**Background**

Canteens that cook fresh stir-fry at lunch lack wok cooks, and turning several kilograms of food by hand is heavy, hot work. An operator that runs its own kitchens, and pays for its own repairs, needs an automatic wok cooking station. The cook chooses a recipe and tips in the cut food. The station heats, stirs, adds the liquids and hands over the finished dish.

**Goals**

- Cook batches of 1 to 6 kg, one after another through a lunch service.
- Heat with 8 kW, and bring the wok to at least 200 °C.
- Dose through seven lines: five for oil, sauces and starch, two for water.
- Empty the wok without lifting by hand, into GN 1/2 pans (325 x 265 mm), within 20 s of the end of stirring.
- Let the cook remove everything that stirs the food for washing with one hand tool.
- Let a technician exchange the heater's power unit without taking the worktop apart.

**Constraints**

- Supply: three phases, 380 V, with neutral. There is no gas.
- Floor space while cooking: 1350 mm wide and 1300 mm deep, with everything that sticks out except supply and drain lines.
- Nothing may rise above 2.0 m at any moment, because of the extraction hood.
- The wok's rim is at most 1050 mm above the floor.
- Mass: at most 200 kg, for moving by pallet truck.
- Front shelf: 150 N. Ingredient area: 200 N.
- Steam, grease, salt and daily wet cleaning; protection IP24.
- One stop control cuts the heat and all driven motion.
- Volume: 300 a year, as a middle-priced product.
- The maker is a sheet-metal shop for kitchen equipment. Press tools and moulds of its own don't pay at this number.

---

**What six kilograms ask of the wok**

Loose vegetables weigh about 0.5 kg/L, so 6 kg fill 12 L. A bowl of 270 mm inside radius, cut off 67.5° from its bottom, is 500 mm across and holds 18.7 L, which leaves room to toss. Warming 6 kg by 60 K takes 6 x 3.7 x 60 / 8 = 167 s at 8 kW, before losses.

A resistance plate touches a round wok only at its middle. Induction heats the wall itself, so I choose a bought 8 kW generator and a dished coil under a glass-ceramic bowl. The wok is spun from 2 mm magnetic stainless steel 430. It rests level in the hob ring, 3 mm clear of the glass, so a dropped wok meets steel first.

**Reaching the whole bowl**

One paddle on an upright shaft always draws the same circles. I use a planetary head instead. A rod leaning 19° crosses the head's axis at the centre of the wok's sphere, and rolls round a fixed gear at 29/17 = 1.7 times the head's speed. Its two blades sweep from the bottom to 56° up the wall. A third blade, fixed to the head, scrapes from 38° to 65°. The last 2.5° below the rim stay unscraped.

The blades are PTFE, and springs let them ride 3 mm up and 2 mm down. PTFE sets the heat: an infrared probe holds the wok under 250 °C, and the contactor drops at 280 °C.

At 25 rpm, food carried round the rim with the head feels 2.62² x 0.25 = 1.7 m/s², too little to throw it out. The tips of the bow's blades reach 1.3 m/s, so whether they throw food is to be tested. The 75 W motor gives 0.24 x 80 x 0.73 x 33/22 = 21 N m. Pushing the whole batch at a friction of 0.5, with a blade whose middle moves up to 0.37 m per radian of the head, takes 11 N m; the rest is for thick sauce.

**Getting the food out**

Tipping forward would pour hot food towards the cook. The wok tips to the right, about an axis 292 mm to the side of its middle, over a pan in a drained well. At 110° the wall at the lip slopes down at 110 − 67.5 = 42.5°, so food slides off.

Food, wok and cradle ring weigh 6 + 4.4 + 1.9 kg and ask 12.3 x 9.81 x 0.292 = 35 N m. Crank and handles bring this to about 37, and it stays under 39 over the whole swing. A 45 W motor with a 900:1 worm box gives 48 N m at its current limit, and the worm holds the wok without power. The same weight hangs 291 mm in front of the shaft's bearing and bends it by about 37 N m. The weakest section is the 18 mm neck in the gearbox, at its key seat. Even if all this bending reached it, it would see about 103 MPa with the torque. Stainless steel 304 yields at about 205 MPa. Fatigue at the key seat's notch, which every batch loads anew, is still to be worked out.

**Clearing the way under a 2 m hood**

The wok's far rim swings up to about 1.43 m, so the stirrer must leave first. A vertical column would put the arm's top near 1.88 m and need a long slide in the steam. A hinged arm needs two sealed bearings. Raised by 100°, the blades stay inside a sphere whose top is at 1.69 m.

The lift's gearbox is 73 mm thick, but only 55 mm lie between the pedestal's cheeks. It therefore stands in the rear housing and drives the pivot by a 06B chain, 15 to 25 teeth. That gives 0.143 x 600 x 0.4 x 25/15 x 0.95 = 54 N m, against about 24 for an arm and head of some 9 kg. The chain pulls 54 / 0.038 = 1.4 kN, about a sixth of its breaking load. Two adjustable bolts are the end stops.

**Seven hoses and three leads through a hinge**

Hoses outside the arm would catch food and wear. Both pivots are hollow. Seven 6 mm hoses make a bundle of 18.4 mm in the left one's 20 mm bore. The wires use the right one's 13 mm bore, which the motor's 11 mm plug also passes. Five peristaltic pumps keep food inside their hoses; a twin valve doses the water.

**A body without press tools**

A body of thick plate would need no frame, but would press on the mass limit. I weld 0.8 to 1.5 mm sheet of 304 onto a frame of 40 x 20 x 1.2 mm tube. Laser and press brake make nearly all of it, with one inside radius of 1.5 mm for nearly all bends in thin sheet. Cut edges are rounded by 0.2 to 0.3 mm before folding, for the hands that clean them. Worktop, well and the walls round them are welded tight.

The motor mount is machined from aluminium and sits shut in the arm. The bearing housings sit mostly behind walls and seals, but the tilt housing's nose stands 5.5 mm out of the rear wall, the pivot housings' end faces show between the cheeks, and the spindle housing's edge lies in the head's 1 mm seam. Salt and cleaning agents would attack aluminium there, so these housings are turned from 304, which costs about 1.4 kg and some machining. Seats that must line up are bored after welding: the arm's two hubs, and the blade rod's housing. The rod's own bore and its hole for the bow's screw are finished after its nut stop is welded on. Motors, gears, bearings, pumps, generator and vessels are bought, so the operator can get spares; only the head's angular gear pair is cut to order.

**Building and repairing it**

Frame and top are welded first. The glass bowl, coil and fan go in from below, then generator, controls and pumps. The tilt drive and wok follow. The arm is built on a bench, hung between the cheeks and joined to the chain. Covers and doors come last.

One screw with a lock nut holds the two-blade bow, another screw the scraper. The generator leaves through the back, behind a screwed hood. Its air filter is a drawer at the front, behind the tanks. Opening the arm's cover means cutting its silicone bead and laying a new one; I accept that to keep steam out.

**Check against the brief**

Two changes that I call for aren't in the model below yet, and hold up its release: the deeper well, with its new grating and pan, and stronger spindle bearings.

*Size:* met. It is 1223 mm wide over the screw heads, 1141 mm deep from the shelf to the raised arm, which leans 91 mm past the back, at most 1.69 m high in motion, and the wok's rim is at 922 mm. The limits are 1350, 1300, 2000 and 1050 mm.

*Supply:* met. The generator draws 8000 / (1.73 x 380) = 12 A from three phases, under the breaker's 20 A; breaker and filter carry the neutral too.

*Mass:* 146 to 166 kg by estimate, with empty vessels; to be weighed.

*Batch and heat:* met for volume and rated power. Reaching 200 °C, and the evenness of stirring, are to be tested.

*Dosing:* met, seven lines. Doses are timed and not measured, so their accuracy is to be tested.

*Emptying:* lifting takes 100/18 = 5.6 s and tipping 110/20 = 5.5 s, 11 s together. Parking the head, the arm's creep onto its stop and the food's slide add to that, so the 20 s are to be tested. Missed for a full batch: at 65 mm deep the pan holds about 4 L, so the batch must be poured in several lots. A 100 mm pan would hit the grating. A full batch needs a 200 mm pan of about 12 L, which reaches from its rim at 866 mm down to 666 mm: the well's floor must drop from 700 to 660 mm, and the grating, cut out there, be worked out anew for its 200 N. As 12 L of loose food would fill this pan to the brim, whether 6 kg of cooked food stay in it is to be tested.

*Washing:* met. One 2.5 mm hex key frees both scraper and bow. The bow's lock nut would take a 7 mm spanner as well, so a stop welded to the blade rod stands 0.15 mm beside the nut's flat. The nut is 8.1 mm across its corners, and catches on the stop after about 5°.

*Service:* to be tested. The generator fits through the rear opening without touching the worktop, but its two front screws lie 400 mm inside, close beside its case, and need a long tool.

*Shelf, ingredient area and IP24:* to be tested.

*Stop control:* met for the heat, arm, stirrer, wok, pumps, starch stirrer and the coil's fan, as it opens the coils of the heater's contactor and the motor relay. On the logic supply the coil's fan would run on, so the motor relay feeds it too; as this relay drops together with the contactor, whether the coil bears a wok at 280 °C in still air is to be tested. Missed, to the letter, for the small fan inside the 24 V supply's case, which runs on to cool what feeds the control; the operator has to say whether it may. Under the shelf's left end a standing cook would see the button poorly, so it stands on top of the left housing, 100 mm from the front. It is sealed to IP66 there against wet cleaning.

*Cost:* not costed, so a middle price isn't shown; parts and labour at 300 a year must be added up before release.

Two more weak spots remain. Near the bottom, the middle of a bow blade moves 0.211 m per radian of the head. If it jams there at the current limit, 31 N m / 0.211 m puts 147 N on it, and the planet gear's teeth see 147 x 110 / 12.1 = 1.3 kN. Where the bevel gears push the same way, the lower spindle bearing then carries about 4.8 kN and the upper one 4.4 kN, above their static rating of some 3.3 kN. At the rated 21 N m the lower one still carries about 3.3 kN. The blade's inner end moves only about 0.04 m per radian there, so a jam at that end is worse still. So the spindle must get stronger bearings, worked out for a jam at that end and then proved by a jam test. A lower current limit alone won't do: it would have to hold the head to about 7 N m, less than the 11 N m that a full batch takes. The lift and tilt drivers are sized for single strokes, and would overheat if run without pause, so the control must force pauses, whose length has yet to be worked out.

design.py (build123d, millimetres) builds the pieces and their assembly, and ends with product, the parts list, where each made piece names the folder of its shop programs. Its other words: bodies: what moves as one, the first standing still; joins: how the copies of a body hold; joints: a tree, each at 0 in the pose drawn; stops: copies that meet at the end of a range; couples: gears, screws, belts and cables; followers: pushed along until they touch; springs: their two ends; cables: drawn only; order: each copy with the way it comes from, and how far; show: about six seconds of the product at work; planet: wheels on a carrier; carries: the load of its use; yearly: how many are made in a year; spec: the ratings, loads, sizes and flows of such a product; drives: what moves each axis; tools: tool points with their payload. Part 1 of 6:

FILE: design.py
"""Induction wok station with a planetary stirring arm, a tipping wok and seven dosing lines."""
import math

from build123d import *


# ---- Sheet and stock
SKIN = 1.2  # panels
LINING = 0.8  # liner, sides and back of the cabinet
TOPS = 1.5  # work tops, well, shelf
PLATE = 4  # brackets and pads
BEND_R = 1.5  # inside radius in thin sheet
PLATE_R = 5  # inside radius in plate
EDGE_BREAK = (0.2, 0.3)  # every cut edge of a metal blank is rounded so much on a belt-and-brush deburrer, before folding; drawn square
TUBE_H, TUBE_W, TUBE_WALL, TUBE_R = 40, 20, 1.2, 2  # frame tube
PILOT, PASS = 3.3, 4.8  # holes for 4.2 mm tapping screws
CLEAR = {3: 3.4, 4: 4.5, 5: 5.5, 6: 6.6, 8: 9}  # clearance holes
PITCH = {3: 0.5, 4: 0.7, 5: 0.8, 6: 1, 8: 1.25}
CLINCH_HOLE, STUD_HOLE = 8.7, 7  # for M6 clinch nuts, and over the foot of an M5 weld stud
SEAT_PRESS, JOURNAL_PRESS, SLIP = 0.01, 0.01, 0.03  # bearings sit K7 in their housings and k6 on their shafts; sliding fits
DOWEL_PRESS = 0.02  # the hole that holds an ISO 2338 m6 dowel is reamed so much under its size
WELD_STOCK = 0.6  # stays in a bore beside a seam, on its diameter, until the piece is welded
SWITCH_GAP = 1.2  # from a proximity switch to its target, set by its thread
GROMMET_HOLE, GROMMET_BORE = 35, 28
HOSE_GROMMET_HOLE, HOSE_GROMMET_BORE = 12, 8

# ---- Cabinet; x to the right, y back from the apron, z up from the floor
FRAME_X, FRAME_FRONT, FRAME_BACK = 604, 55, 779
BASE_Z, BODY_Z = 150, 645
FRAME_L, INNER_X = 2 * FRAME_X, FRAME_X - TUBE_W
FLOOR_Z = BASE_Z + TUBE_H + SKIN
ROOF_Z = BODY_Z - TUBE_H
LINER_Y, CROSS_Y = 300, 652
LEG_X, LEG_YS, LEG_D, LEG_WALL, FOOT_H, PAD = 550, (114, 720), 50, 1.5, 35, 95
LEG_BORE, FOOT_PLUG, FOOT_PRESS = 47.5, 30, 0.08
RAIL_SCREW_XS = (-480, -240, 0, 240, 480)
SILL_SCREW_Y = FRAME_FRONT + TUBE_W / 2
BACK_SCREW_ZS = (BASE_Z + TUBE_H / 2, BODY_Z - TUBE_H / 2)
POST_SCREW_Y, POST_SCREW_ZS = FRAME_FRONT + TUBE_H / 2, (260, 400, 540)
GLAND_AT, VALVE_AT, VALVE_SCREWS = (-494, 450), (300, 500), 46  # on the back
DRAIN_AT, DRAIN_D, DRAIN_WALL, DRAIN_R, DRAIN_Z, DRAIN_END = (470, 560), 38, 2, 95, 212, 830
BACK_HOOD, BACK_HOOD_Z, BACK_HOOD_LIP, BACK_HOOD_SCREWS, SERVICE_WAY = (480, 280, 60), 325, 25, 200, (440, 260)  # behind the generator
AIR_SLOT, AIR_SLOT_PITCH, COIL_INLET = (64, 8), (72, 14), (230, 480)

# ---- Doors
DOOR_GAP, DOOR_X, DOOR_Y, DOOR_T, DOOR_H = 2.5, 605, 25, 25, 470
DOOR_W, DOOR_Z = DOOR_X - DOOR_GAP, BASE_Z + 1 + DOOR_H / 2
DOOR_LIP, DOOR_STILE = 15, 33
OVAL, OVAL_X, PANE_T, PANE_LAP = (454, 352), 330, 3, 12
HINGE_X, HINGE_Y, HINGE_PIN, HINGE_BUSH, HINGE_EAR = 595, DOOR_Y + DOOR_T / 2, 6, 8, 60
HINGE_TOP = DOOR_Z + DOOR_H / 2 + 1.5
HANDLE_X, HANDLE_L, HANDLE_W, HANDLE_H, HANDLE_SCREWS = 48, 190, 20, 30, 160
CATCH_SCREWS, CATCH_Y, CATCH_H, STRIKE_X, STRIKE_T = 86, 63, 13, 20, 1.2
DOOR_SWING = 200

# ---- Upper body
HALF, DEPTH = 610, 850
KNUCKLE_Y, KNUCKLE_Z = 9, 675
DECK_Z, RIM_Z, TOP_Z, LEDGE_Z = 820, 860, 980, 995
LEFT_X, RIGHT_X, FRONT_Y, REAR_Y = -425, 582, 50, 650  # walls round the working area
WALL_Z, RIGHT_WALL_Z, LAP = 810, 834, 8  # they reach down to here, and lap the well
LEDGE_X, LEDGE_FRONT, LEDGE_NOSE_W, LEDGE_NOSE_L = -583, 13, 24, 15
INSIDE = HALF - SKIN
HOOD_SCREW_X, HOOD_SCREW_Y = 595, 828
LEDGE_SCREWS = [(-HOOD_SCREW_X - 1, HOOD_SCREW_Y - 194 * k) for k in range(5)]
REAR_SCREWS = [(-444, HOOD_SCREW_Y)] + [(HOOD_SCREW_X - 3 - 201 * k, HOOD_SCREW_Y) for k in range(4)]
END_SCREW = (HOOD_SCREW_X - 3, 724)
RIM_SCREWS = [(HOOD_SCREW_X + 1, 64 + 276 * k) for k in range(3)]
REAR_FLANGE_Y = 810
WELL_X, WELL_Z, GRATING_Z = 105, 700, 770
GRATING_SIDE, GRATING_RIB, GRATING_RIB_X, FINGER_HOLE, FINGER_AT = 30, (15, 40), 64, 25, (180, 154)
SHELF_Y, SHELF_H, SHELF_HOOK, SHELF_RIB, SHELF_CORNER = -200, 58, 52, 20, 578
SHELF_Z = RIM_Z + SHELF_RIB + TOPS
SHELF_SCREW_XS, SHELF_SCREW_Z, SHELF_HOLE_Z = (-405, 100, 555), 842, 866
RECESS_X, RECESS_W, RECESS_Z0, RECESS_Z1, SCREEN_LEAN = -517, 160, 688, 962, 12
SCREEN_Z, SCREEN, SCREEN_CUT, SCREEN_GLASS = 812, (145, 204), (138, 192), (90, 158)  # 7 inch panel
CLAMP_X = 40
CHUTE_YS, CHUTE_XS, CHUTE_ZS, CHUTE_KNEE = (360, 405), (-540, -455), (903, 943), 935

# ---- Wok and hob; the wok is part of a sphere
WOK_X, WOK_Y, WOK_Z = -150, 372, 1025
WOK_R, WOK_T, WOK_EDGE = 270, 2, 67.5  # radius inside, wall, and the rim's angle from the bottom
GRIP_D, GRIP_W, GRIP_R, GRIP_UP, GRIP_DOWN, GRIP_LEAN, GRIP_WAY = 9, 96, 27, 57, 12.5, 65, 41
GRIP_FLAT, RIVET_D, RIVET_HEAD, RIVET_ZS = 22, 4, 7, (-6.5, 3.5)
CRADLE_R, CRADLE_T, CRADLE_H = 240, 5, 32
CRADLE_TOP = -math.sqrt((WOK_R + WOK_T) ** 2 - CRADLE_R**2)
CRADLE_SEAM = 120
CLIP_WAYS, CLIP_W, CLIP_SCREW_Z = (60, 180, 300), 16, CRADLE_TOP - 20
HOB_R, HOB_TOP_R, HOB_H = 236, 222, 18
HOB_HOLE_R = math.sqrt((WOK_R + WOK_T) ** 2 - (WOK_Z - DECK_Z - HOB_H) ** 2)  # the level wok sits in this edge, clear of the glass
DECK_HOLE_R, GLASS_GAP, GLASS_T, BEDDING, BEDDING_T = 215, 3, 6, (398, 412), 2
GLASS_R = WOK_R + WOK_T + GLASS_GAP
CARRIER_T, CARRIER_DROP, COIL_WIRE, COIL_TURNS, FERRITES = 3, 7, 7, 24, 8
CARRIER_Z = DECK_Z - TOPS - CARRIER_DROP - CARRIER_T
COIL_STUD, COIL_SPRING, COIL_SPRING_FREE, COIL_SPRING_D, COIL_SPRING_WIRE = 172, 16.7, 21, 10, 1.4
SHIELD, SHIELD_Z, SHIELD_LIP, SHIELD_STUD, COIL_LEAD_AT = 210, 715, 26, (224, 150), (0, 120)
GENERATOR_AT, GENERATOR, GENERATOR_FEET, GENERATOR_SCREWS = (-150, 500), (337, 332, 120), 45, (182, 120)
FAN_W, FAN_T, FAN_FLANGE, FAN_BORE, FAN_HUB, FAN_PITCH, SHIELD_GAP = 120, 38, 5, 116, 54, 105, 14  # blows up onto the coil
CASSETTE, CASSETTE_H = 170, 44.5  # the air filter
HATCH, HATCH_STUDS, HATCH_GRIP, HATCH_WAY, TONGUE_W = (260, 72), 236, 12, (204, 60), 200  # it is drawn out through the liner

# ---- Wok tilt
TILT_X, TILT_Z, TILT_SWING = 142, 880, 110
CRANK_D, CRANK_R, CRANK_START, CRANK_ELBOW = 20, 32, 632, 581
CRANK_SOCKET = (20.2, 12)  # in the tilt shaft's end
CRANK_WAY = math.degrees(math.atan2(CRANK_ELBOW - WOK_Y, TILT_X - WOK_X))
BRACE_D, BRACE_WAY, BRACE_OUT = 12, 19, 72
TILT_FACE = REAR_Y + TOPS + PLATE  # the bearing housing seats here
TILT_HOUSING_D, TILT_HOUSING_L, TILT_NOSE_D, TILT_NOSE_L, TILT_SCREWS = 96, 30, 46, 11, 25.5
TILT_SWITCH_AT, TILT_SWITCH_WAY, TILT_FLAG_LEAD = 21, 60, 18  # at each end of the swing the flat's middle is this far from a switch, and bares it
TILT_BRACKET_W, TILT_BRACKET_Z = 140, 945
WORM_BORE, WORM_L, WORM_PILOT, WORM_PILOT_L, WORM_PCD = 18, 78, 60, 2.5, 75  # size 40 worm box

# ---- Arm; from the head's axis at the arm's underside
ARM_Z, ARM_W, ARM_H, ARM_SEAM = 1141, 104, 64, 182
ARM_BEND_R, ARM_BEND, ARM_SHANK = 125, 40, 125  # its middle line
ARM_SIDE_T, ARM_WRAP_T, ARM_SIDE_H, ARM_SIDE_FRONT = 4, 2, 24, 6
COVER_PLAY = 0.3
ARM_OUT = ARM_W / 2 - TOPS - COVER_PLAY
ARM_IN = ARM_OUT - ARM_SIDE_T
ARM_SCREW_YS, ARM_SCREW_Z = (20, 165), 12
NOZZLES = [(38, 53 + 20 * k) for k in range(3)] + [(-38, 53 + 20 * k) for k in range(4)]
TIE_AT = (40, 160)
PROBE_AT, PROBE_D, PROBE_TOP = (-36, 140), 12, 23  # the infrared probe looks down on the wok's heated band
HUB_D, HUB_SPIGOT, HUB_L = 40, 34, 22
LIFT_SWING = 100  # the tipping wok then clears the bow, whichever way that has stopped

# ---- Pedestal
PEDESTAL_X, PEDESTAL_FRONT, PEDESTAL_BACK, PEDESTAL_H, PEDESTAL_R = 117, 652, 848, 170, 27
GAP_X, GAP_Z = 53, 40
CHEEK_T, INNER_CHEEK_T, HOOD_BAR_T = 4, 5, 6
HOOD_SCREW_XS, FILLER_SCREW_XS, HOOD_SCREW_Z, HOOD_BAR_H = (66, 103), (-18, 18), 11, 16
CHEEK_COVER_BACK, CHEEK_WINDOW = 824, (672, 803, 20, 146)
CHEEK_SCREWS = [(700, 158), (770, 158), (662, 107), (813, 107), (662, 24), (813, 24)]
EARTH_SCREW = (834, 123)
PEDESTAL_BOLTS = [(x, y) for x in (-35, 35) for y in (674, 794)]
PEDESTAL_PLAY = 1.5  # each way, to centre the head over the wok
STOP_Y, STOP_DROP, STOP_T = 42, 33, 6  # the stop bolts' heads from the pivot
PIVOT_D, PIVOT_COLLAR, PIVOT_FLOAT, HOSE_BORE, WIRE_BORE = 25, 30, 0.6, 20, 13
PIVOT_FLAT, PIVOT_SET_SCREW = (10, 0.5), 20  # length and depth of the flat under the screw
PIVOT_HOUSING_D, PIVOT_FLANGE_D, PIVOT_PCD, PIVOT_SEAT, PIVOT_HOUSING_L = 55, 76, 66, 19.5, 22
LIFT_SWITCH = (55, 27)  # along and across the arm
HOSE_WAY_X, HOSE_WAY_D, HOSE_BUSH_BORE, CHAIN_SLOT = -96, 28, 24, (71, 95, 690, 770)
WIRE_WAY, WIRE_WAY_D, WIRE_BUSH_BORE, CHAIN_TAKE_UP = (88, 790), 20, 16, 8
STAND_XS, STAND_TOP_T, STAND_BACK, LIFT_SPACER = (-130, 101), 8, 808, (90, 3)
CHAIN_X, CHAIN_PITCH, CHAIN_ROLLER, CHAIN_LINKS, SPROCKET_TEETH = 83, 9.525, 6.35, 54, (25, 15)  # 06B-1
SPROCKET_L = 19

# ---- Head
HEAD_D, HEAD_GAP, HEAD_H, HEAD_WALL, HEAD_FLOOR, HEAD_WAY = 102, 1, 44, 2, 11, 19
HEAD_PLATE_D, HEAD_PLATE_T, HEAD_SCREW_R = 98, 3, 41
GASKET_T, GASKET_SQUEEZED, HEAD_THREAD = 1, 0.8, (6, 7.5)
SPINDLE_D, SPINDLE_NECK, SPINDLE_FOOT = 17, 22, 16
HOUSING_D, HOUSING_H, HOUSING_FLANGE, HOUSING_SCREW_R, PARK_SWITCH_R = 42, 41, 6, 29, 40
PARK_PIN, PARK_SWITCH_WAY, PARKED = (8, 30), 270, -10  # the pin is under the switch with the head at this angle, where the wok tips clear of the blades
MOTOR_Z, MOTOR_D, MOTOR_L, MOTOR_PCD, MOTOR_PILOT, MOTOR_SHAFT = 31, 52, 128, 42, 25, 12
MOUNT_Y, MOUNT_T, MOUNT_W, MOUNT_SCREW_AT, MOUNT_PIN_AT, MOUNT_PIN = 40, 20, 60, (24, 55), (24, 45), (5, 12)
MOUNT_SLOT = (MOUNT_PIN[0] + 1, MOUNT_PIN[0] + SLIP)  # for the second dowel; it points at the first
BEVEL_M, BEVEL_TEETH, BEVEL_FACE, WHEEL_TOP, SHIM_T = 2, (33, 22), 11, 58.5, 0.5
SUN_M, SUN_TEETH, SUN_FACE, BACKLASH = 1.5, (29, 17), 10, 0.2
SPHERE = WOK_Z - ARM_Z  # the blade rod crosses the head's axis at the centre of the wok's sphere
ROD_LEAN, ROD_D, ROD_END, QUILL_D, QUILL_END = 19, 16, -135, 25, 46  # lengths along the rod, from that centre
ROD_JOURNAL, ROD_SHOULDER, ROD_TIP, ROD_FLAT, QUILL_TOP, PLANET_SEAT = 12, 77, 10, 3.5, 91.2, (93.6, 104)
STEM_D, STEM_SHOULDER, STEM_TOP, BOW_SCREW = 12, -139, -90, -104  # the bow's stem slides in the rod
BOW_T, BOW_W, BOW_TOP, BOW_SPREAD, EAR_R = 8, 14, -149, 24, 204
EAR_PIN, EAR_PIN_OUT, EAR_PIN_WAY = (4, 10), 11, 21.5  # a dowel beside each ear screw clocks the holder
BLADE_T, BLADE_SPAN, BLADE_IN, HOLDER_T, BLADE_SCREW = 8, 13.5, 219, 4, (30, 229)
BLADE_GAP, BLADE_SPACER_D = 0.1, 8  # the blades' edges are cut this much under the bowl's radius
BLADE_RISE, BLADE_DROP = 3, 2  # bow and scraper are sprung: they ride up over a lump, and follow the bowl down
BLADE_SPRING, BLADE_SPRING_FREE, BLADE_SPRING_D, BLADE_SPRING_WIRE = 24, 31, 9, 1.2  # 29 N on the bowl
SHOULDER_D, SHOULDER_L, SHOULDER_THREAD = 5, 16, 8  # the shoulder screws that hold bow and scraper, M4
SLEEVE_AT, SLEEVE_LEAN, SLEEVE_D, SLEEVE_L, SLEEVE_SCREW, SCRAPER_D, SCRAPER_FACE = 74, 34.5, 16, 106, 72, 10, 2.5
SCRAPER_FROM, SCRAPER_SEAT = 52, (8, 1)  # length and depth of the flat under its screw
BEARING_6003, BEARING_6005, BEARING_6804 = (17, 35, 10, 22.8), (25, 47, 12, 32), (20, 32, 7, 23.8)  # bore, outside, width, inner ring

# ---- Dosing and vessels
PUMP_XS, PUMP_Z, PUMP_SCREWS, PUMP_HOLE, PUMP_PORT, HOSE_D = (-520, -300, -80, 140, 360), 550, 70, 38, (38, 17, 17), 6
HOSE_TURN = 20
TANK, TANK_XS, TANK_Y, TANK_HOLE = (240, 200, 180), (-460, -210, 40), 190, (-30, -35)
SMALL_TANK, SMALL_TANK_AT, SMALL_TANK_HOLE = (150, 150, 180), (250, 180), (30, -20)
STAND_BOX, STAND_BOX_AT = (208, 205, 92), (477, 168)
TUB_D, TUB_FOOT_D, TUB_H, STIRRER = 176, 156, 195, (150, 150, 55)
BIN, BIN_X, BIN_Y, BIN_TRAY = (114, 175, 139), 166, 146, (462, 168, 26)
PAN, PAN_AT, PAN_Z = (265, 325, 65), (270, 400), 866  # GN 1/2; it lifts straight out, 8 clear of the crank
RACK_D, RACK_R, RACK_LEG_Y = 6, 18, 110
BASKET, BASKET_AT = (170, 170, 92), (491, 485)
SLOT = (40, 4)  # drain and air slots

# ---- Controls, in the left housing
PANEL_X, PANEL_YS, PANEL_Z, PANEL_FOOT, PANEL_SCREW_YS = -445, (125, 775), 872, 26, (150, 420, 690)
TRAY_WAYS = [(-500, 335), (-497, 612), (GLAND_AT[0], 735)]
PANEL_WAY = (325, 690)
BOARD, BOARD_AT, BOARD_T, STANDOFF_H = (180, 110), (225, 795), 1.6, 10
BOARD_HOLES = [(x, y) for x in (-85, 0, 85) for y in (-29, 29)]
PLUGS_LOW = {"lift": -74, "tilt": -61, "stir": -43, "pump 1": -24, "pump 2": -11, "pump 3": 2, "pump 4": 15, "pump 5": 28, "valve": 44, "starch": 60,
    "coil": 73, "relay": 83}
PLUGS_HIGH = {"supply": -79, "motors": -63.5, "stop": -50, "down": -37, "up": -24, "level": -11, "tipped": 2, "park": 15, "probe": 26.5,
    "generator": 38, "screen": 58, "fan": 71}
PLUG_Y = 49
SUPPLY_AT, SUPPLY, SUPPLY_SCREWS = (470, 800), (215, 115, 30), (75, 25)
SUPPLY_TRAY, SUPPLY_TRAY_SCREWS = (180, 140), (75, 63)
FILTER_AT, FILTER_SCREWS = (470, 700), 108
RELAY_AT, RELAY_SCREWS = (220, 695), 66
SPEAKER_AT, SPEAKER_STUDS = (190, 800), 84
DIN_AT, DIN_L, DIN_SCREWS = (682, 775), 176, 150
CONTACTOR_Y, BREAKER_Y, TERMINALS_Y = 620, 682, 742
CONTACTOR, BREAKER, TERMINALS = (4, 11.25, 77, 66, 88), (4, 18, 85, 54, 76), (5, 8, 56, 56, 60)  # poles, their pitch, length, shoulder, height
COVER_SCREW_Z = 663
STOP_BUTTON_AT = (-480, 100)  # on top of the left housing, behind the touch panel, where a standing cook sees it
VENTS, BAFFLE_L, BAFFLE_GAP = [(BOARD_AT[0], 720), (SUPPLY_AT[0], 830)], 190, 12
EARTH_ON_PANEL, EARTH_ON_TRAY, EARTH_ON_COVER, EARTH_ON_BACK = (750, 690), (-560, 700), (700, 760), (-420, 500)


# ---- Features that the pieces are built from
CUT = Mode.SUBTRACT
SPACE = {"x": lambda a, u, v: Vector(a, u, v), "y": lambda a, u, v: Vector(u, a, v), "z": lambda a, u, v: Vector(u, v, a)}
UP, DOWN, RIGHT, LEFT, BACK, FRONT = (0, 0, 1), (0, 0, -1), (1, 0, 0), (-1, 0, 0), (0, 1, 0), (0, -1, 0)


def sin(a):
    return math.sin(math.radians(a))


def cos(a):
    return math.cos(math.radians(a))


def tan(a):
    return math.tan(math.radians(a))


def polar(r, a, about=(0, 0)):
    return (about[0] + r * cos(a), about[1] + r * sin(a))


def ring_of(r, n, start=0, about=(0, 0)):
    return [polar(r, start + 360 * k / n, about) for k in range(n)]


def corners(u, v, about=(0, 0)):
    return [(about[0] + i * u, about[1] + j * v) for i, j in ((-1, -1), (1, -1), (1, 1), (-1, 1))]


def oblong(w, h, r=0, about=(0, 0)):
    return [(*p, r) for p in corners(w / 2, h / 2, about)]


def between(u0, u1, v0, v1, r=0):
    return oblong(u1 - u0, v1 - v0, r, ((u0 + u1) / 2, (v0 + v1) / 2))


def grid(about, pitch, count):
    return [(about[0] + (i - (count[0] - 1) / 2) * pitch[0], about[1] + (j - (count[1] - 1) / 2) * pitch[1]) for j in range(count[1]) for i in range(count[0])]


def aim(at, z, x=None):
    """A place with its z axis along z."""
    return Location(Plane(origin=at, x_dir=x, z_dir=z))


def outline(axis, at, points):
    """A closed sketch square to an axis. A third number rounds that corner."""
    spots, parts = [SPACE[axis](at, p[0], p[1]) for p in points], []
    for k, p in enumerate(spots):
        r = points[k][2] if len(points[k]) > 2 else 0
        a, b = (spots[k - 1] - p).normalized(), (spots[(k + 1) % len(spots)] - p).normalized()
        half = a.get_angle(b) / 2
        parts.append([p + a * (r / tan(half)), p + (a + b).normalized() * (r / sin(half) - r), p + b * (r / tan(half))] if r else [p])
    sides = [Edge.make_three_point_arc(*part) for part in parts if len(part) == 3]
    sides += [Edge.make_line(a[-1], b[0]) for a, b in zip(parts, parts[1:] + parts[:1]) if (a[-1] - b[0]).length > 1e-5]
    return Face(Wire(sides))


def slab(axis, a0, a1, *sketches, mode=Mode.ADD):
    """Extrudes sketches along an axis, from a0 to a1."""
    extrude([outline(axis, a0, s) for s in sketches], amount=a1 - a0, dir=SPACE[axis](1, 0, 0), mode=mode)


def block(x0, x1, y0, y1, z0, z1, mode=Mode.ADD):
    slab("z", z0, z1, between(x0, x1, y0, y1), mode=mode)


def rounds(axis, a0, a1, d, centres=((0, 0),), mode=Mode.ADD):
    way = SPACE[axis](1, 0, 0)
    extrude([Face(Wire.make_circle(d / 2, Plane(SPACE[axis](a0, *c), z_dir=way))) for c in centres], amount=a1 - a0, dir=way, mode=mode)


def holes(axis, a0, a1, d, centres=((0, 0),)):
    rounds(axis, a0, a1, d, centres, CUT)


def slots(axis, a0, a1, centres, size=SLOT):
    slab(axis, a0, a1, *[oblong(*size, min(size) / 2, c) for c in centres], mode=CUT)


def hole_along(at, way, d, depth):
    extrude(Face(Wire.make_circle(d / 2, Plane(at, z_dir=way))), amount=depth, dir=way, mode=CUT)


def tapped(at, way, d, thread, depth):
    """A blind tapped hole: the thread at its major diameter, and the drilled hole under it."""
    hole_along(at, way, d, thread)
    hole_along(at, way, d - PITCH[d], depth)


def chamfered(section):
    """Radius and height of each corner of a section given as (diameter, height) or (diameter, height, chamfer)."""
    spots, out = [Vector(p[0] / 2, p[1]) for p in section], []
    for k, p in enumerate(spots):
        c = section[k][2] if len(section[k]) > 2 else 0
        out += [p + (q - p).normalized() * c for q in (spots[k - 1], spots[(k + 1) % len(spots)])] if c else [p]
    return [(p.X, p.Y) for p in out]


def revolved(points, mode=Mode.ADD):
    revolve(outline("y", 0, points), axis=Axis.Z, mode=mode)


def turned(section, mode=Mode.ADD):
    revolved(chamfered(section), mode)


def folded(path, t, r=BEND_R):
    """The section of folded sheet: one face runs along the path, and the metal lies to its left (to its right if t is negative)."""
    spots = [Vector(p[0], p[1]) for p in path]
    ways = [(b - a).normalized() for a, b in zip(spots, spots[1:])]
    near, far = [], []
    for k, p in enumerate(spots):
        a, b = ways[max(k - 1, 0)], ways[min(k, len(ways) - 1)]
        q = p + Vector(-a.Y - b.Y, a.X + b.X) * (t / (1 + a.dot(b)))
        inner, turn = path[k][2] if len(path[k]) > 2 else r, a.cross(b).Z * t
        radii = (0, 0) if abs(turn) < 1e-9 else (inner + abs(t), inner) if turn > 0 else (inner, inner + abs(t))
        near.append((p.X, p.Y, radii[0]))
        far.append((q.X, q.Y, radii[1]))
    return near + far[::-1]


def flange(side, edge, span, z, height, t, closed=(0, 0), lip=0, lip_span=None):
    """A wall folded from a floor whose outer face lies at z. Closed ends run on to the next wall; a lip turns in, or out if negative."""
    out, way, k = 1 if side[0] == "+" else -1, math.copysign(1, height), BEND_R + t
    axis, top = "y" if side[1] == "x" else "x", z + height
    leg = top - way * (k + 2) * bool(lip)
    slab(axis, *span, folded([(edge - out * (k + 1), z), (edge, z), (edge, leg)], t * out * way))
    if any(closed):
        ends = (span[0] - (BEND_R - 0.1) * closed[0], span[1] + (BEND_R - 0.1) * closed[1])
        slab(axis, *ends, between(edge - out * t, edge, z + way * (k + 0.5), leg))
    if lip:
        top -= way * t * (lip < 0)
        slab(axis, *(lip_span or span), folded([(edge, leg - way), (edge, top), (edge - out * lip, top)], t * out * way))


def tray(x0, x1, y0, y1, z, t, heights, lips=(0, 0, 0, 0)):
    """A folded box with closed corners; heights and lips of its -x, +x, -y and +y walls, 0 for none."""
    k, has = BEND_R + t, [bool(h) for h in heights]
    xs, ys = (x0 + k * has[0], x1 - k * has[1]), (y0 + k * has[2], y1 - k * has[3])
    block(*xs, *ys, z, z + math.copysign(t, sum(heights)))
    short = (x0 + 3 * abs(heights[0]), x1 - 3 * abs(heights[1]))  # these lips end clear of the punch that bends the other walls
    for side, edge, h, lip in zip(("-x", "+x", "-y", "+y"), (x0, x1, y0, y1), heights, lips):
        if h:
            flange(side, edge, ys if side[1] == "x" else xs, z, h, t, has[2:] if side[1] == "x" else has[:2], lip, short if side[1] == "y" else None)


def frame_tube(length, w=TUBE_W, h=TUBE_H):
    slab("x", -length / 2, length / 2, oblong(w, h, TUBE_R))
    slab("x", -length / 2, length / 2, oblong(w - 2 * TUBE_WALL, h - 2 * TUBE_WALL, TUBE_R - TUBE_WALL), mode=CUT)


def shell_of_sphere(r0, r1, a0, a1):
    """Revolves the wall between two radii, from one angle off the bottom to another."""
    at = lambda r, a: Vector(r * sin(a), 0, -r * cos(a))
    arcs = [Edge.make_three_point_arc(at(r, a0), at(r, (a0 + a1) / 2), at(r, a1)) for r in (r0, r1)]
    revolve(Face(Wire(arcs + [Edge.make_line(at(r0, a), at(r1, a)) for a in (a0, a1)])), axis=Axis.Z)


def vessel(foot, mouth, h, wall, r):
    """A tapered, open vessel standing on z = 0."""
    loft([outline("z", 0, oblong(*foot, r)), outline("z", h, oblong(*mouth, r))], ruled=True)
    inside = [oblong(w - 2 * wall, l - 2 * wall, r - wall) for w, l in (foot, mouth)]
    loft([outline("z", wall, inside[0]), outline("z", h, inside[1])], ruled=True, mode=CUT)


KEYS = {12: (4, 4, 2.5), 17: (5, 5, 3), 18: (6, 6, 3.5), 25: (8, 7, 4)}  # DIN 6885: width, height, depth in the shaft
KEY_PLAY = 0.3  # over the key, in the hub
CIRCLIPS = {10: (9.6, 1), 17: (16.2, 1), 18: (17, 1.2), 25: (23.9, 1.2)}  # DIN 471: groove, thickness


def key_seat(d, z, length):
    w, _, deep = KEYS[d]
    slab("x", d / 2 - deep, d / 2 + 1, oblong(w, length, w / 2, (0, z)), mode=CUT)


def keyed_bore(d, z0, z1):
    w, h, deep = KEYS[d]
    holes("z", z0, z1, d)
    block(0, d / 2 - deep + h + KEY_PLAY, -w / 2, w / 2, z0, z1, CUT)


def circlip_groove(d, z, way=1, fit=0):
    """The corners of a circlip's groove that begins at z, in rising order."""
    groove, t = CIRCLIPS[d]
    z0, z1 = sorted((z, z + way * (t + 0.1)))
    return [(d + fit, z0), (groove, z0), (groove, z1), (d + fit, z1)]


def cone_angle(teeth, mate, shafts):
    return math.degrees(math.atan2(sin(shafts), mate / teeth + cos(shafts)))


def bevel_teeth(m, teeth, cone, face, phase):
    """A ring of straight bevel teeth whose cones meet at the origin; a tooth stands at the angle phase."""
    far, virtual = m * teeth / 2 / sin(cone), m * teeth / 2 / cos(cone)
    involute = lambda rho: math.tan(a := math.acos(min(1, virtual * cos(20) / rho))) - a
    half = lambda rho: math.degrees((math.pi * m - BACKLASH) / 4 / virtual + involute(virtual) - involute(rho)) / cos(cone)
    flank = [(tan(cone + math.degrees(math.atan(h * m / far))), half(virtual + h * m)) for h in (-1.25, 0, 1)]

    def section(z):
        at = lambda k, side, n: Vector(*polar(z * flank[n][0], phase + 360 * k / teeth + side * flank[n][1]), z)
        sides = []
        for k in range(teeth):
            sides += [Edge.make_three_point_arc(at(k, -1, 0), at(k, -1, 1), at(k, -1, 2)), Edge.make_line(at(k, -1, 2), at(k, 1, 2))]
            sides += [Edge.make_three_point_arc(at(k, 1, 2), at(k, 1, 1), at(k, 1, 0)), Edge.make_line(at(k, 1, 0), at(k + 1, -1, 0))]
        return Face(Wire(sides))

    edge = lambda along, out: (along * sin(cone) + out * cos(cone), along * cos(cone) - out * sin(cone))
    toe = (far - face) / far
    blank = [edge(far - face, -1.5 * m * toe), edge(far - face, 1.3 * m * toe), edge(far, 1.3 * m), edge(far, -1.5 * m)]
    loft([section(blank[1][1] - 1), section(blank[3][1] + 1)], ruled=True)
    revolved([(0, blank[0][1]), *blank, (0, blank[3][1])], Mode.INTERSECT)
    return blank


# ---- Places that follow from the sizes
WOK = Pos(WOK_X, WOK_Y, WOK_Z)
ARM = Pos(WOK_X, WOK_Y, ARM_Z)
HEAD = ARM * Rot(0, 0, HEAD_WAY)
ROD_IN_HEAD = Pos(0, 0, SPHERE) * Rot(0, ROD_LEAN, 0)
ROD = HEAD * ROD_IN_HEAD
SLEEVE_TOP = (SLEEVE_AT * sin(ROD_LEAN), SLEEVE_AT * cos(ROD_LEAN))
SLEEVE = HEAD * Pos(SLEEVE_TOP[0], 0, SPHERE + SLEEVE_TOP[1]) * Rot(0, 180 - SLEEVE_LEAN, 0)
SCRAPER_L = SLEEVE_AT * cos(ROD_LEAN + SLEEVE_LEAN) + math.sqrt(EAR_R**2 - (SLEEVE_AT * sin(ROD_LEAN + SLEEVE_LEAN)) ** 2)
SCRAPER_ANGLE = math.degrees(math.asin((SLEEVE_TOP[0] + SCRAPER_L * sin(SLEEVE_LEAN)) / EAR_R))
BLADES = [ROD * Rot(0, 0, a) * Rot(0, -BOW_SPREAD, 0) for a in (0, 180)] + [HEAD * Pos(0, BOW_T / 2 - SCRAPER_FACE, SPHERE) * Rot(0, -SCRAPER_ANGLE, 0)]
HOLDERS = [*BLADES[:2], BLADES[2] * Pos(0, -BOW_T - HOLDER_T, 0) * Rot(0, 0, 180)]  # the scraper's holder lies the other way up
ARM_KNEE = (ARM_SEAM + ARM_BEND_R * tan(ARM_BEND / 2), ARM_H / 2)
PIVOT_IN_ARM = polar(ARM_BEND_R * tan(ARM_BEND / 2) + ARM_SHANK, -ARM_BEND, ARM_KNEE)
PIVOT_Y, PIVOT_Z = WOK_Y + PIVOT_IN_ARM[0], ARM_Z + PIVOT_IN_ARM[1]
PEDESTAL = Pos(WOK_X, 0, TOP_Z)
PIVOT_IN_PEDESTAL = (PIVOT_Y, PIVOT_Z - TOP_Z)
PIVOTS = [aim((WOK_X, PIVOT_Y, PIVOT_Z), way, UP) for way in (RIGHT, LEFT)]
SPROCKET_RS = [CHAIN_PITCH / 2 / sin(180 / n) for n in SPROCKET_TEETH]
CHAIN_SPAN = CHAIN_PITCH * (CHAIN_LINKS - sum(SPROCKET_TEETH) / 2) / 2
for _ in range(8):  # the distance between the sprockets at which the chain closes
    CHAIN_SLANT = math.degrees(math.asin((SPROCKET_RS[0] - SPROCKET_RS[1]) / CHAIN_SPAN))
    CHAIN_WRAPS = [n * (0.5 + s * CHAIN_SLANT / 180) for n, s in zip(SPROCKET_TEETH, (1, -1))]
    CHAIN_SPAN = CHAIN_PITCH * (CHAIN_LINKS - sum(CHAIN_WRAPS)) / 2 / cos(CHAIN_SLANT)
LIFT_MOTOR_Z = PIVOT_Z - CHAIN_SPAN
LIFT_FACE = STAND_XS[1] + PLATE + LIFT_SPACER[1]
LIFT_DRIVE = aim((WOK_X + LIFT_FACE, PIVOT_Y, LIFT_MOTOR_Z), RIGHT, DOWN)
TILT = aim((TILT_X, TILT_FACE, TILT_Z), BACK, RIGHT)
TILT_DRIVE = TILT * Pos(0, 0, TILT_HOUSING_L)
MOTOR = ARM * aim((0, MOUNT_Y + MOUNT_T, MOTOR_Z), BACK, UP)
PINION = ARM * aim((0, 0, MOTOR_Z), BACK, UP)
DOORS = [aim((s * DOOR_GAP, DOOR_Y, DOOR_Z), BACK, (s, 0, 0)) for s in (1, -1)]
SCREEN_PLACE = aim((RECESS_X, SKIN + (SCREEN_Z - RECESS_Z0) * tan(SCREEN_LEAN), SCREEN_Z), (0, -cos(SCREEN_LEAN), sin(SCREEN_LEAN)), RIGHT)
PUMPS = [aim((x, LINER_Y - LINING, PUMP_Z), FRONT, RIGHT) for x in PUMP_XS]
GENERATOR_PLACE = Pos(*GENERATOR_AT, FLOOR_Z)
FAN = aim((WOK_X, WOK_Y, SHIELD_Z), DOWN, RIGHT)
TRAY_Z = BODY_Z + TOPS


def on_panel(at, out=0):
    return aim((PANEL_X - out, *at), LEFT, FRONT)


def lift_switches():
    """Where the arm's side comes over a switch at the ends of its swing."""
    along = [180 - ARM_BEND, 180 - ARM_BEND - LIFT_SWING]
    return [polar(LIFT_SWITCH[1], a + side, polar(LIFT_SWITCH[0], a, PIVOT_IN_PEDESTAL)) for a, side in zip(along, (90, -90))]


def drive_ways(z0, z1, x):
    """The ways for hoses, wires and chain through the plates under the pedestal."""
    holes("z", z0, z1, HOSE_WAY_D, [(x + HOSE_WAY_X, PIVOT_Y)])
    holes("z", z0, z1, WIRE_WAY_D, [(x + WIRE_WAY[0], WIRE_WAY[1])])
    slab("z", z0, z1, between(x + CHAIN_SLOT[0], x + CHAIN_SLOT[1], *CHAIN_SLOT[2:], 6), mode=CUT)


STOP_BOLTS = [(0, PIVOT_Y + s * STOP_Y) for s in (-1, 1)]


# ---- Frame and cabinet. The panels keep the body's origin: on the floor, under the middle of the apron.
def make_sill_rail():
    with BuildPart() as rail:
        frame_tube(FRAME_L)
        holes("z", 0, TUBE_H, PILOT, [(x, 0) for x in RAIL_SCREW_XS])
    return rail.part


CATCH_HOLES = [(s * CATCH_SCREWS / 2, CATCH_Y - SILL_SCREW_Y) for s in (-1, 1)]


def make_head_rail():
    with BuildPart() as rail:
        frame_tube(FRAME_L)
        holes("z", -TUBE_H, 0, PILOT, CATCH_HOLES)  # for the door catch
    return rail.part


def make_back_rail():
    with BuildPart() as rail:
        frame_tube(FRAME_L)
        holes("y", 0, TUBE_W, PILOT, [(x, 0) for x in RAIL_SCREW_XS])
    return rail.part


SIDE_RAIL_L, POST_L, SHELF_RIB_L = FRAME_BACK - FRAME_FRONT - 2 * TUBE_W, ROOF_Z - BASE_Z - TUBE_H, 980


def make_side_rail():
    with BuildPart() as rail:
        frame_tube(SIDE_RAIL_L)
    return rail.part


def make_cross_rail():
    with BuildPart() as rail:
        frame_tube(2 * INNER_X)
    return rail.part


POST_Z = (BASE_Z + TUBE_H + ROOF_Z) / 2
POST_HOLES = [z - POST_Z for z in POST_SCREW_ZS]


def make_front_post():
    with BuildPart() as post:
        frame_tube(POST_L)
        holes("y", 0, TUBE_W, PILOT, [(x, 0) for x in POST_HOLES])
    return post.part


def make_rear_post():
    with BuildPart() as post:
        frame_tube(POST_L)
    return post.part


def make_leg_pad():
    with BuildPart() as pad:
        slab("z", -PLATE / 2, PLATE / 2, [(-3, 3, 3), (-3, PAD, 3), (-PAD / 2, PAD, 5), (-PAD, PAD * 0.75, 5), (-PAD, 3, 3)])
        holes("z", -PLATE, PLATE, 10, [(LEG_X - FRAME_X, LEG_YS[0] - FRAME_FRONT)])  # vents the leg
    return pad.part


HINGE_HOLE = (HINGE_X - FRAME_X, HINGE_Y - FRAME_FRONT)
EAR = [(-HINGE_EAR, 0), (HINGE_HOLE[0] - 6, HINGE_HOLE[1] - 9, 8), (0, HINGE_HOLE[1] - 9, 8)]


def make_hinge_pad():
    with BuildPart() as pad:
        slab("z", -PLATE / 2, PLATE / 2, [(0, PAD, 3), (-PAD / 2, PAD, 5), (-PAD, PAD * 0.75, 5), (-PAD, 0, 3), *EAR])
        holes("z", -PLATE, PLATE, 10, [(LEG_X - FRAME_X, LEG_YS[0] - FRAME_FRONT)])  # vents the leg
        holes("z", -PLATE, PLATE, HINGE_PIN - DOWEL_PRESS, [HINGE_HOLE])
    return pad.part


def make_hinge_plate():
    with BuildPart() as plate:
        slab("z", -PLATE / 2, PLATE / 2, [(0, 0), (-HINGE_EAR, 0), (-HINGE_EAR, -4), *EAR[1:]])
        holes("z", -PLATE, PLATE, HINGE_PIN - DOWEL_PRESS, [HINGE_HOLE])
    return plate.part


LEG_L = BASE_Z - PLATE - FOOT_H
LEG = [(LEG_BORE, 0, 0.3), (LEG_D, 0), (LEG_D, LEG_L), (LEG_D - 2 * LEG_WALL, LEG_L), (LEG_D - 2 * LEG_WALL, FOOT_PLUG + 2), (LEG_BORE, FOOT_PLUG + 2)]  # bored for the foot


def make_leg():
    with BuildPart() as leg:
        turned(LEG)
    return leg.part


def make_side_panel():
    with BuildPart() as panel:
        block(0, LINING, FRAME_FRONT, FRAME_BACK, BASE_Z, BODY_Z)
    return panel.part


GENERATOR_HOLES = corners(*GENERATOR_SCREWS, GENERATOR_AT)


def make_floor():
    z0, notch = FLOOR_Z - SKIN, TUBE_H + 3
    side = [(INNER_X - 3, FRAME_FRONT), (INNER_X - 3, FRAME_FRONT + notch, 2), (FRAME_X - 1, FRAME_FRONT + notch), (FRAME_X - 1, FRAME_BACK - notch),
        (INNER_X - 3, FRAME_BACK - notch, 2), (INNER_X - 3, FRAME_BACK - 4)]
    with BuildPart() as floor:
        slab("z", z0, FLOOR_Z, side + [(-p[0], *p[1:]) for p in side[::-1]])
        holes("z", z0, FLOOR_Z, PASS, [(x, SILL_SCREW_Y) for x in RAIL_SCREW_XS])
        holes("z", z0, FLOOR_Z, CLINCH_HOLE, GENERATOR_HOLES)
        for inlet in (GENERATOR_AT, COIL_INLET):  # air for the generator and for the coil, 9900 mm2 each
            slots("z", z0, FLOOR_Z, grid(inlet, AIR_SLOT_PITCH, (2, 10)), AIR_SLOT)
    return floor.part


LINER = aim((0, LINER_Y, 0), FRONT, RIGHT)
PUMP_WAYS = [(x + PUMP_PORT[0] + HOSE_TURN + 2, LINER_Y - LINING - PUMP_PORT[2]) for x in PUMP_XS]
STIRRER_WAY = (STAND_BOX_AT[0], FLOOR_Z + 25)


def make_liner():
    """Back, sides and roof of the seasoning compartment, lying on its back."""
    deep = LINER_Y - FRAME_FRONT - 2
    with BuildPart() as liner:
        tray(-INNER_X, INNER_X, FLOOR_Z, ROOF_Z - 0.5, 0, LINING, (deep, deep, 0, deep - TUBE_W))
        holes("x", -FRAME_X, FRAME_X, PASS, [(z, LINER_Y - POST_SCREW_Y) for z in POST_SCREW_ZS])
        holes("z", 0, LINING, PUMP_HOLE, [(x, PUMP_Z) for x in PUMP_XS])
        slab("z", 0, LINING, oblong(HATCH_WAY[0], 2 * HATCH_WAY[1], 4, (GENERATOR_AT[0], FLOOR_Z)), mode=CUT)  # for the air filter
        holes("y", ROOF_Z - 5, ROOF_Z, HOSE_GROMMET_HOLE, [(x, LINER_Y - y) for x, y in PUMP_WAYS])
        holes("z", 0, LINING, HOSE_GROMMET_HOLE, [STIRRER_WAY])
    return liner.part


def make_filter_hatch():
    """A drawer: its tongue slides on the floor, and takes the filter along in a window."""
    (w, h), middle = HATCH, GENERATOR_AT[1] - LINER_Y + LINING
    with BuildPart() as hatch:
        slab("x", -TONGUE_W / 2, TONGUE_W / 2, folded([(middle + TONGUE_W / 2, 0), (-SKIN, 0), (-SKIN, h), (-SKIN - HATCH_GRIP, h)], -SKIN))
        block(-w / 2, w / 2, -SKIN, 0, SKIN + BEND_R + 1, h - BEND_R - 1)
        holes("y", -SKIN, 0, STUD_HOLE, pair((0, h / 2), HATCH_STUDS))
        slab("z", 0, SKIN, oblong(CASSETTE + 1, CASSETTE + 1, 4, (0, middle)), mode=CUT)
    return hatch.part


VALVE_HOLES = [(VALVE_AT[0] + s * VALVE_SCREWS / 2, VALVE_AT[1]) for s in (-1, 1)]
BACK_HOOD_NUTS = grid((GENERATOR_AT[0], 2 * BACK_HOOD_Z - BACK_SCREW_ZS[0]), (BACK_HOOD_SCREWS, 0), (3, 1))
UNDER_THE_HOOD = [(x, BACK_SCREW_ZS[0]) for x in RAIL_SCREW_XS if abs(x - GENERATOR_AT[0]) < BACK_HOOD[0] / 2]  # these back screws hold its foot

def make_back_panel():
    y0, y1 = FRAME_BACK, FRAME_BACK + LINING
    with BuildPart() as panel:
        block(-FRAME_X - LINING, FRAME_X + LINING, y0, y1, BASE_Z, BODY_Z - 5)
        holes("y", y0, y1, PASS, [(x, z) for x in RAIL_SCREW_XS for z in BACK_SCREW_ZS])
        holes("y", y0, y1, 25.2, [GLAND_AT])  # M25 gland
        holes("y", y0, y1, 23, [VALVE_AT])  # G1/2 inlet
        holes("y", y0, y1, CLEAR[4], VALVE_HOLES)
        holes("y", y0, y1, DRAIN_D + 2, [(DRAIN_AT[0], DRAIN_Z)])
        slab("y", y0, y1, oblong(*SERVICE_WAY, 10, (GENERATOR_AT[0], BACK_HOOD_Z)), mode=CUT)  # the generator comes out here, and its warm air
        holes("y", y0, y1, CLEAR[6], BACK_HOOD_NUTS)
    return panel.part


def make_back_hood():
    """Closes the service opening against splashes, and lets the air out downward. It lies on its face, with x upward."""
    w, h, deep = BACK_HOOD
    with BuildPart() as hood:
        tray(-h / 2, h / 2, -w / 2, w / 2, 0, LINING, [deep] * 4, (-BACK_HOOD_LIP, -BACK_HOOD_LIP, 0, 0))
        for d, screws in ((CLEAR[6], BACK_HOOD_NUTS), (PASS, UNDER_THE_HOOD)):
            holes("z", deep - LINING, deep, d, [(z - BACK_HOOD_Z, GENERATOR_AT[0] - x) for x, z in screws])
        slots("x", -h / 2, LINING - h / 2, grid((0, deep / 2), (AIR_SLOT_PITCH[0], 12), (6, 4)), AIR_SLOT)
    return hood.part


# ---- Doors, lying on their faces, with x from the free edge
def make_door():
    with BuildPart() as door:
        tray(0, DOOR_W, -DOOR_H / 2, DOOR_H / 2, 0, SKIN, [DOOR_T] * 4, (DOOR_STILE, DOOR_LIP, DOOR_LIP, DOOR_LIP))
        with BuildSketch():
            with Locations((OVAL_X - DOOR_GAP, 0)):
                Ellipse(OVAL[0] / 2, OVAL[1] / 2)
        extrude(amount=SKIN, mode=CUT)
        holes("z", 0, SKIN, CLEAR[4], [(HANDLE_X - DOOR_GAP, s * HANDLE_SCREWS / 2) for s in (-1, 1)])
        holes("y", -DOOR_H, DOOR_H, HINGE_BUSH, [(HINGE_X - DOOR_GAP, HINGE_Y - DOOR_Y)])
    return door.part


def make_pane():
    with BuildPart() as pane:
        with BuildSketch():
            Ellipse(OVAL[0] / 2 + PANE_LAP, OVAL[1] / 2 + PANE_LAP)
        extrude(amount=PANE_T)
    return pane.part


# ---- Upper body
RELIEF_Z = RIM_Z - BEND_R - SKIN - 1  # the reliefs beside the rim's bends reach down to here
CHIN = [(KNUCKLE_Y, BODY_Z), (0, KNUCKLE_Z)]


def make_apron():
    with BuildPart() as apron:
        slab("x", -INSIDE, INSIDE, folded([(FRAME_FRONT + TUBE_W / 2, BODY_Z), *CHIN, (0, RELIEF_Z)], -SKIN))
        slab("x", LEFT_X + SKIN, RIGHT_X - 0.2, folded([(0, RELIEF_Z - 1), (0, RIM_Z), (FRONT_Y, RIM_Z), (FRONT_Y, WALL_Z)], -SKIN))
        block(-INSIDE, LEFT_X, 0, SKIN, RELIEF_Z - 1, TOP_Z)
        slab("y", 0, SKIN, between(RECESS_X - RECESS_W / 2, RECESS_X + RECESS_W / 2, RECESS_Z0, RECESS_Z1, 1), mode=CUT)
        holes("y", FRONT_Y - SKIN, FRONT_Y, PILOT, [(x, SHELF_SCREW_Z) for x in SHELF_SCREW_XS])
    return apron.part


RECESS_DEEP = SKIN + (RECESS_Z1 - RECESS_Z0) * tan(SCREEN_LEAN)


def make_screen_plate():
    with BuildPart() as plate:
        slab("x", RECESS_X - RECESS_W / 2, RECESS_X + RECESS_W / 2, folded([(SKIN, RECESS_Z0), (RECESS_DEEP, RECESS_Z1), (SKIN, RECESS_Z1)], -SKIN))
        extrude(SCREEN_PLACE * outline("z", 0, oblong(*SCREEN_CUT, 1)), amount=2 * SKIN, both=True, mode=CUT)
    return plate.part


def make_recess_side():
    with BuildPart() as side:
        slab("x", 0, SKIN, [(SKIN, RECESS_Z0 - 4), (6, RECESS_Z0 - 4), (RECESS_DEEP + 6, RECESS_Z1 + 5), (SKIN, RECESS_Z1 + 5)])
    return side.part


def make_left_top():
    under = LEDGE_Z - SKIN
    relief = under - TOPS - BEND_R - 1
    with BuildPart() as top:
        slab("y", SKIN, DEPTH, folded([(LEFT_X, WALL_Z), (LEFT_X, TOP_Z), (LEDGE_X, TOP_Z), (LEDGE_X, relief)], TOPS))
        slab("y", LEDGE_NOSE_L, DEPTH - TOPS, folded([(LEDGE_X, relief - 1), (LEDGE_X, under), (-HALF + 4, under)], TOPS))
        slab("x", LEDGE_X - TOPS, LEDGE_X, [(SKIN, TOP_Z + BEND_R + 1), (LEDGE_FRONT, LEDGE_Z), (SKIN, LEDGE_Z)], mode=CUT)
        block(LEFT_X - 4, LEFT_X, REAR_FLANGE_Y - 2, DEPTH, WALL_Z, TOP_Z - TOPS - BEND_R - 16, CUT)
        holes("z", under - TOPS, under, CLINCH_HOLE, LEDGE_SCREWS)
        holes("z", TOP_Z - TOPS, TOP_Z, CLEAR[6], REAR_SCREWS[:1])
        holes("z", TOP_Z - TOPS, TOP_Z, 22.3, [STOP_BUTTON_AT])
        block(*CHUTE_XS, *CHUTE_YS, TOP_Z - TOPS, TOP_Z, CUT)
        block(LEFT_X - TOPS, LEFT_X, *CHUTE_YS, *CHUTE_ZS, CUT)
    return top.part


LEDGE_H = LEDGE_Z - TOP_Z


def make_ledge_nose():
    """Welded all round, it shuts the ledge's front against spills."""
    with BuildPart() as nose:
        slab("x", -LEDGE_NOSE_W / 2, LEDGE_NOSE_W / 2, [(0, -LEDGE_H / 2), (LEDGE_NOSE_L, -LEDGE_H / 2), (LEDGE_NOSE_L, LEDGE_H / 2), (LEDGE_FRONT, LEDGE_H / 2)])
    return nose.part


def make_ledge_back():
    with BuildPart() as back:
        slab("y", -TOPS, 0, [(0, -TOPS), (0, LEDGE_H - SKIN), (-LEDGE_NOSE_W, LEDGE_H - SKIN, 2), (-LEDGE_NOSE_W, -TOPS)])
    return back.part


def make_chute_floor():
    with BuildPart() as floor:
        slab("y", *CHUTE_YS, folded([(CHUTE_XS[0], TOP_Z - TOPS), (CHUTE_XS[0], CHUTE_KNEE), (LEFT_X - TOPS, CHUTE_ZS[0])], -SKIN))
    return floor.part


def make_chute_side():
    x0, x1, z1 = CHUTE_XS[0] - 5, LEFT_X - TOPS, TOP_Z - TOPS
    with BuildPart() as side:
        slab("y", 0, SKIN, [(x0, z1), (x0, CHUTE_KNEE - 4), (x1, CHUTE_ZS[0] - 5), (x1, z1, 2)])
    return side.part


TILT_WALL_HOLES = corners(TILT_SCREWS, TILT_SCREWS, (TILT_X, TILT_Z))


def make_rear_top():
    z0 = TOP_Z - TOPS
    with BuildPart() as top:
        slab("x", LEFT_X, INSIDE, folded([(REAR_Y, WALL_Z), (REAR_Y, TOP_Z), (DEPTH, TOP_Z)], -TOPS))
        holes("y", REAR_Y, REAR_Y + TOPS, TILT_NOSE_D + 0.4, [(TILT_X, TILT_Z)])
        holes("y", REAR_Y, REAR_Y + TOPS, CLEAR[6], TILT_WALL_HOLES)
        holes("z", z0, TOP_Z, CLEAR[6], REAR_SCREWS[1:])
        holes("z", z0, TOP_Z, CLINCH_HOLE, [END_SCREW])
        holes("z", z0, TOP_Z, 8 + 2 * PEDESTAL_PLAY + 1, [(WOK_X + x, y) for x, y in PEDESTAL_BOLTS + STOP_BOLTS])
        drive_ways(z0, TOP_Z, WOK_X)
    return top.part


def make_right_side():
    k = BEND_R + SKIN
    with BuildPart() as side:
        foot = [(FRAME_FRONT + TUBE_W - SKIN, BODY_Z), (FRAME_FRONT + TUBE_W - SKIN, BODY_Z + k + 1), (FRAME_BACK, BODY_Z + k + 1), (FRAME_BACK, BODY_Z)]
        slab("x", INSIDE, HALF, [CHIN[1], CHIN[0], *foot, (DEPTH, BODY_Z), (DEPTH, TOP_Z), (REAR_Y, TOP_Z, 3), (REAR_Y, RELIEF_Z), (0, RELIEF_Z)])
        slab("y", 0, REAR_Y - SKIN, folded([(HALF, RELIEF_Z - 1), (HALF, RIM_Z), (RIGHT_X + k + 1, RIM_Z)], SKIN))
        slab("y", FRONT_Y, REAR_Y - SKIN, folded([(RIGHT_X + k + 2, RIM_Z), (RIGHT_X, RIM_Z), (RIGHT_X, RIGHT_WALL_Z)], SKIN))
        block(RIGHT_X, RIGHT_X + k + 2, 0, FRONT_Y - SKIN, RIM_Z - SKIN, RIM_Z)
        slab("y", FRAME_FRONT + TUBE_W, FRAME_BACK - SKIN, folded([(INNER_X + 6, BODY_Z), (HALF, BODY_Z), (HALF, BODY_Z + k + 2)], SKIN))  # stands on the frame
        holes("z", RIM_Z - SKIN, RIM_Z, CLINCH_HOLE, RIM_SCREWS)
    return side.part


COVER_SCREWS = [(y, COVER_SCREW_Z) for y in PANEL_SCREW_YS]


def make_left_cover():
    k = BEND_R + SKIN
    with BuildPart() as cover:
        slab("x", -HALF, -INSIDE, [CHIN[1], CHIN[0], (DEPTH, BODY_Z), (DEPTH, LEDGE_Z - k), (LEDGE_FRONT - 1, LEDGE_Z - k), (0, TOP_Z)])
        slab("y", LEDGE_NOSE_L + 0.2, DEPTH, folded([(-HALF, LEDGE_Z - k - 1), (-HALF, LEDGE_Z), (LEDGE_X, LEDGE_Z)], -SKIN))
        holes("z", LEDGE_Z - SKIN, LEDGE_Z, CLEAR[6], LEDGE_SCREWS)
        holes("x", -HALF, -INSIDE, PASS, COVER_SCREWS)
        slots("x", -HALF, -INSIDE, [p for vent in VENTS for p in grid(vent, (50, 12), (3, 4))] + grid(SPEAKER_AT, (0, 8), (1, 3)))  # air and sound
    return cover.part


def make_splash_baffle():
    """Stands behind a field of slots, and leads what splashes in back out through the lowest row."""
    with BuildPart() as baffle:
        slab("y", -BAFFLE_L / 2, BAFFLE_L / 2, folded([(0, -34), (0, -21), (BAFFLE_GAP, BAFFLE_GAP - 21), (BAFFLE_GAP, 36)], -SKIN))
    return baffle.part
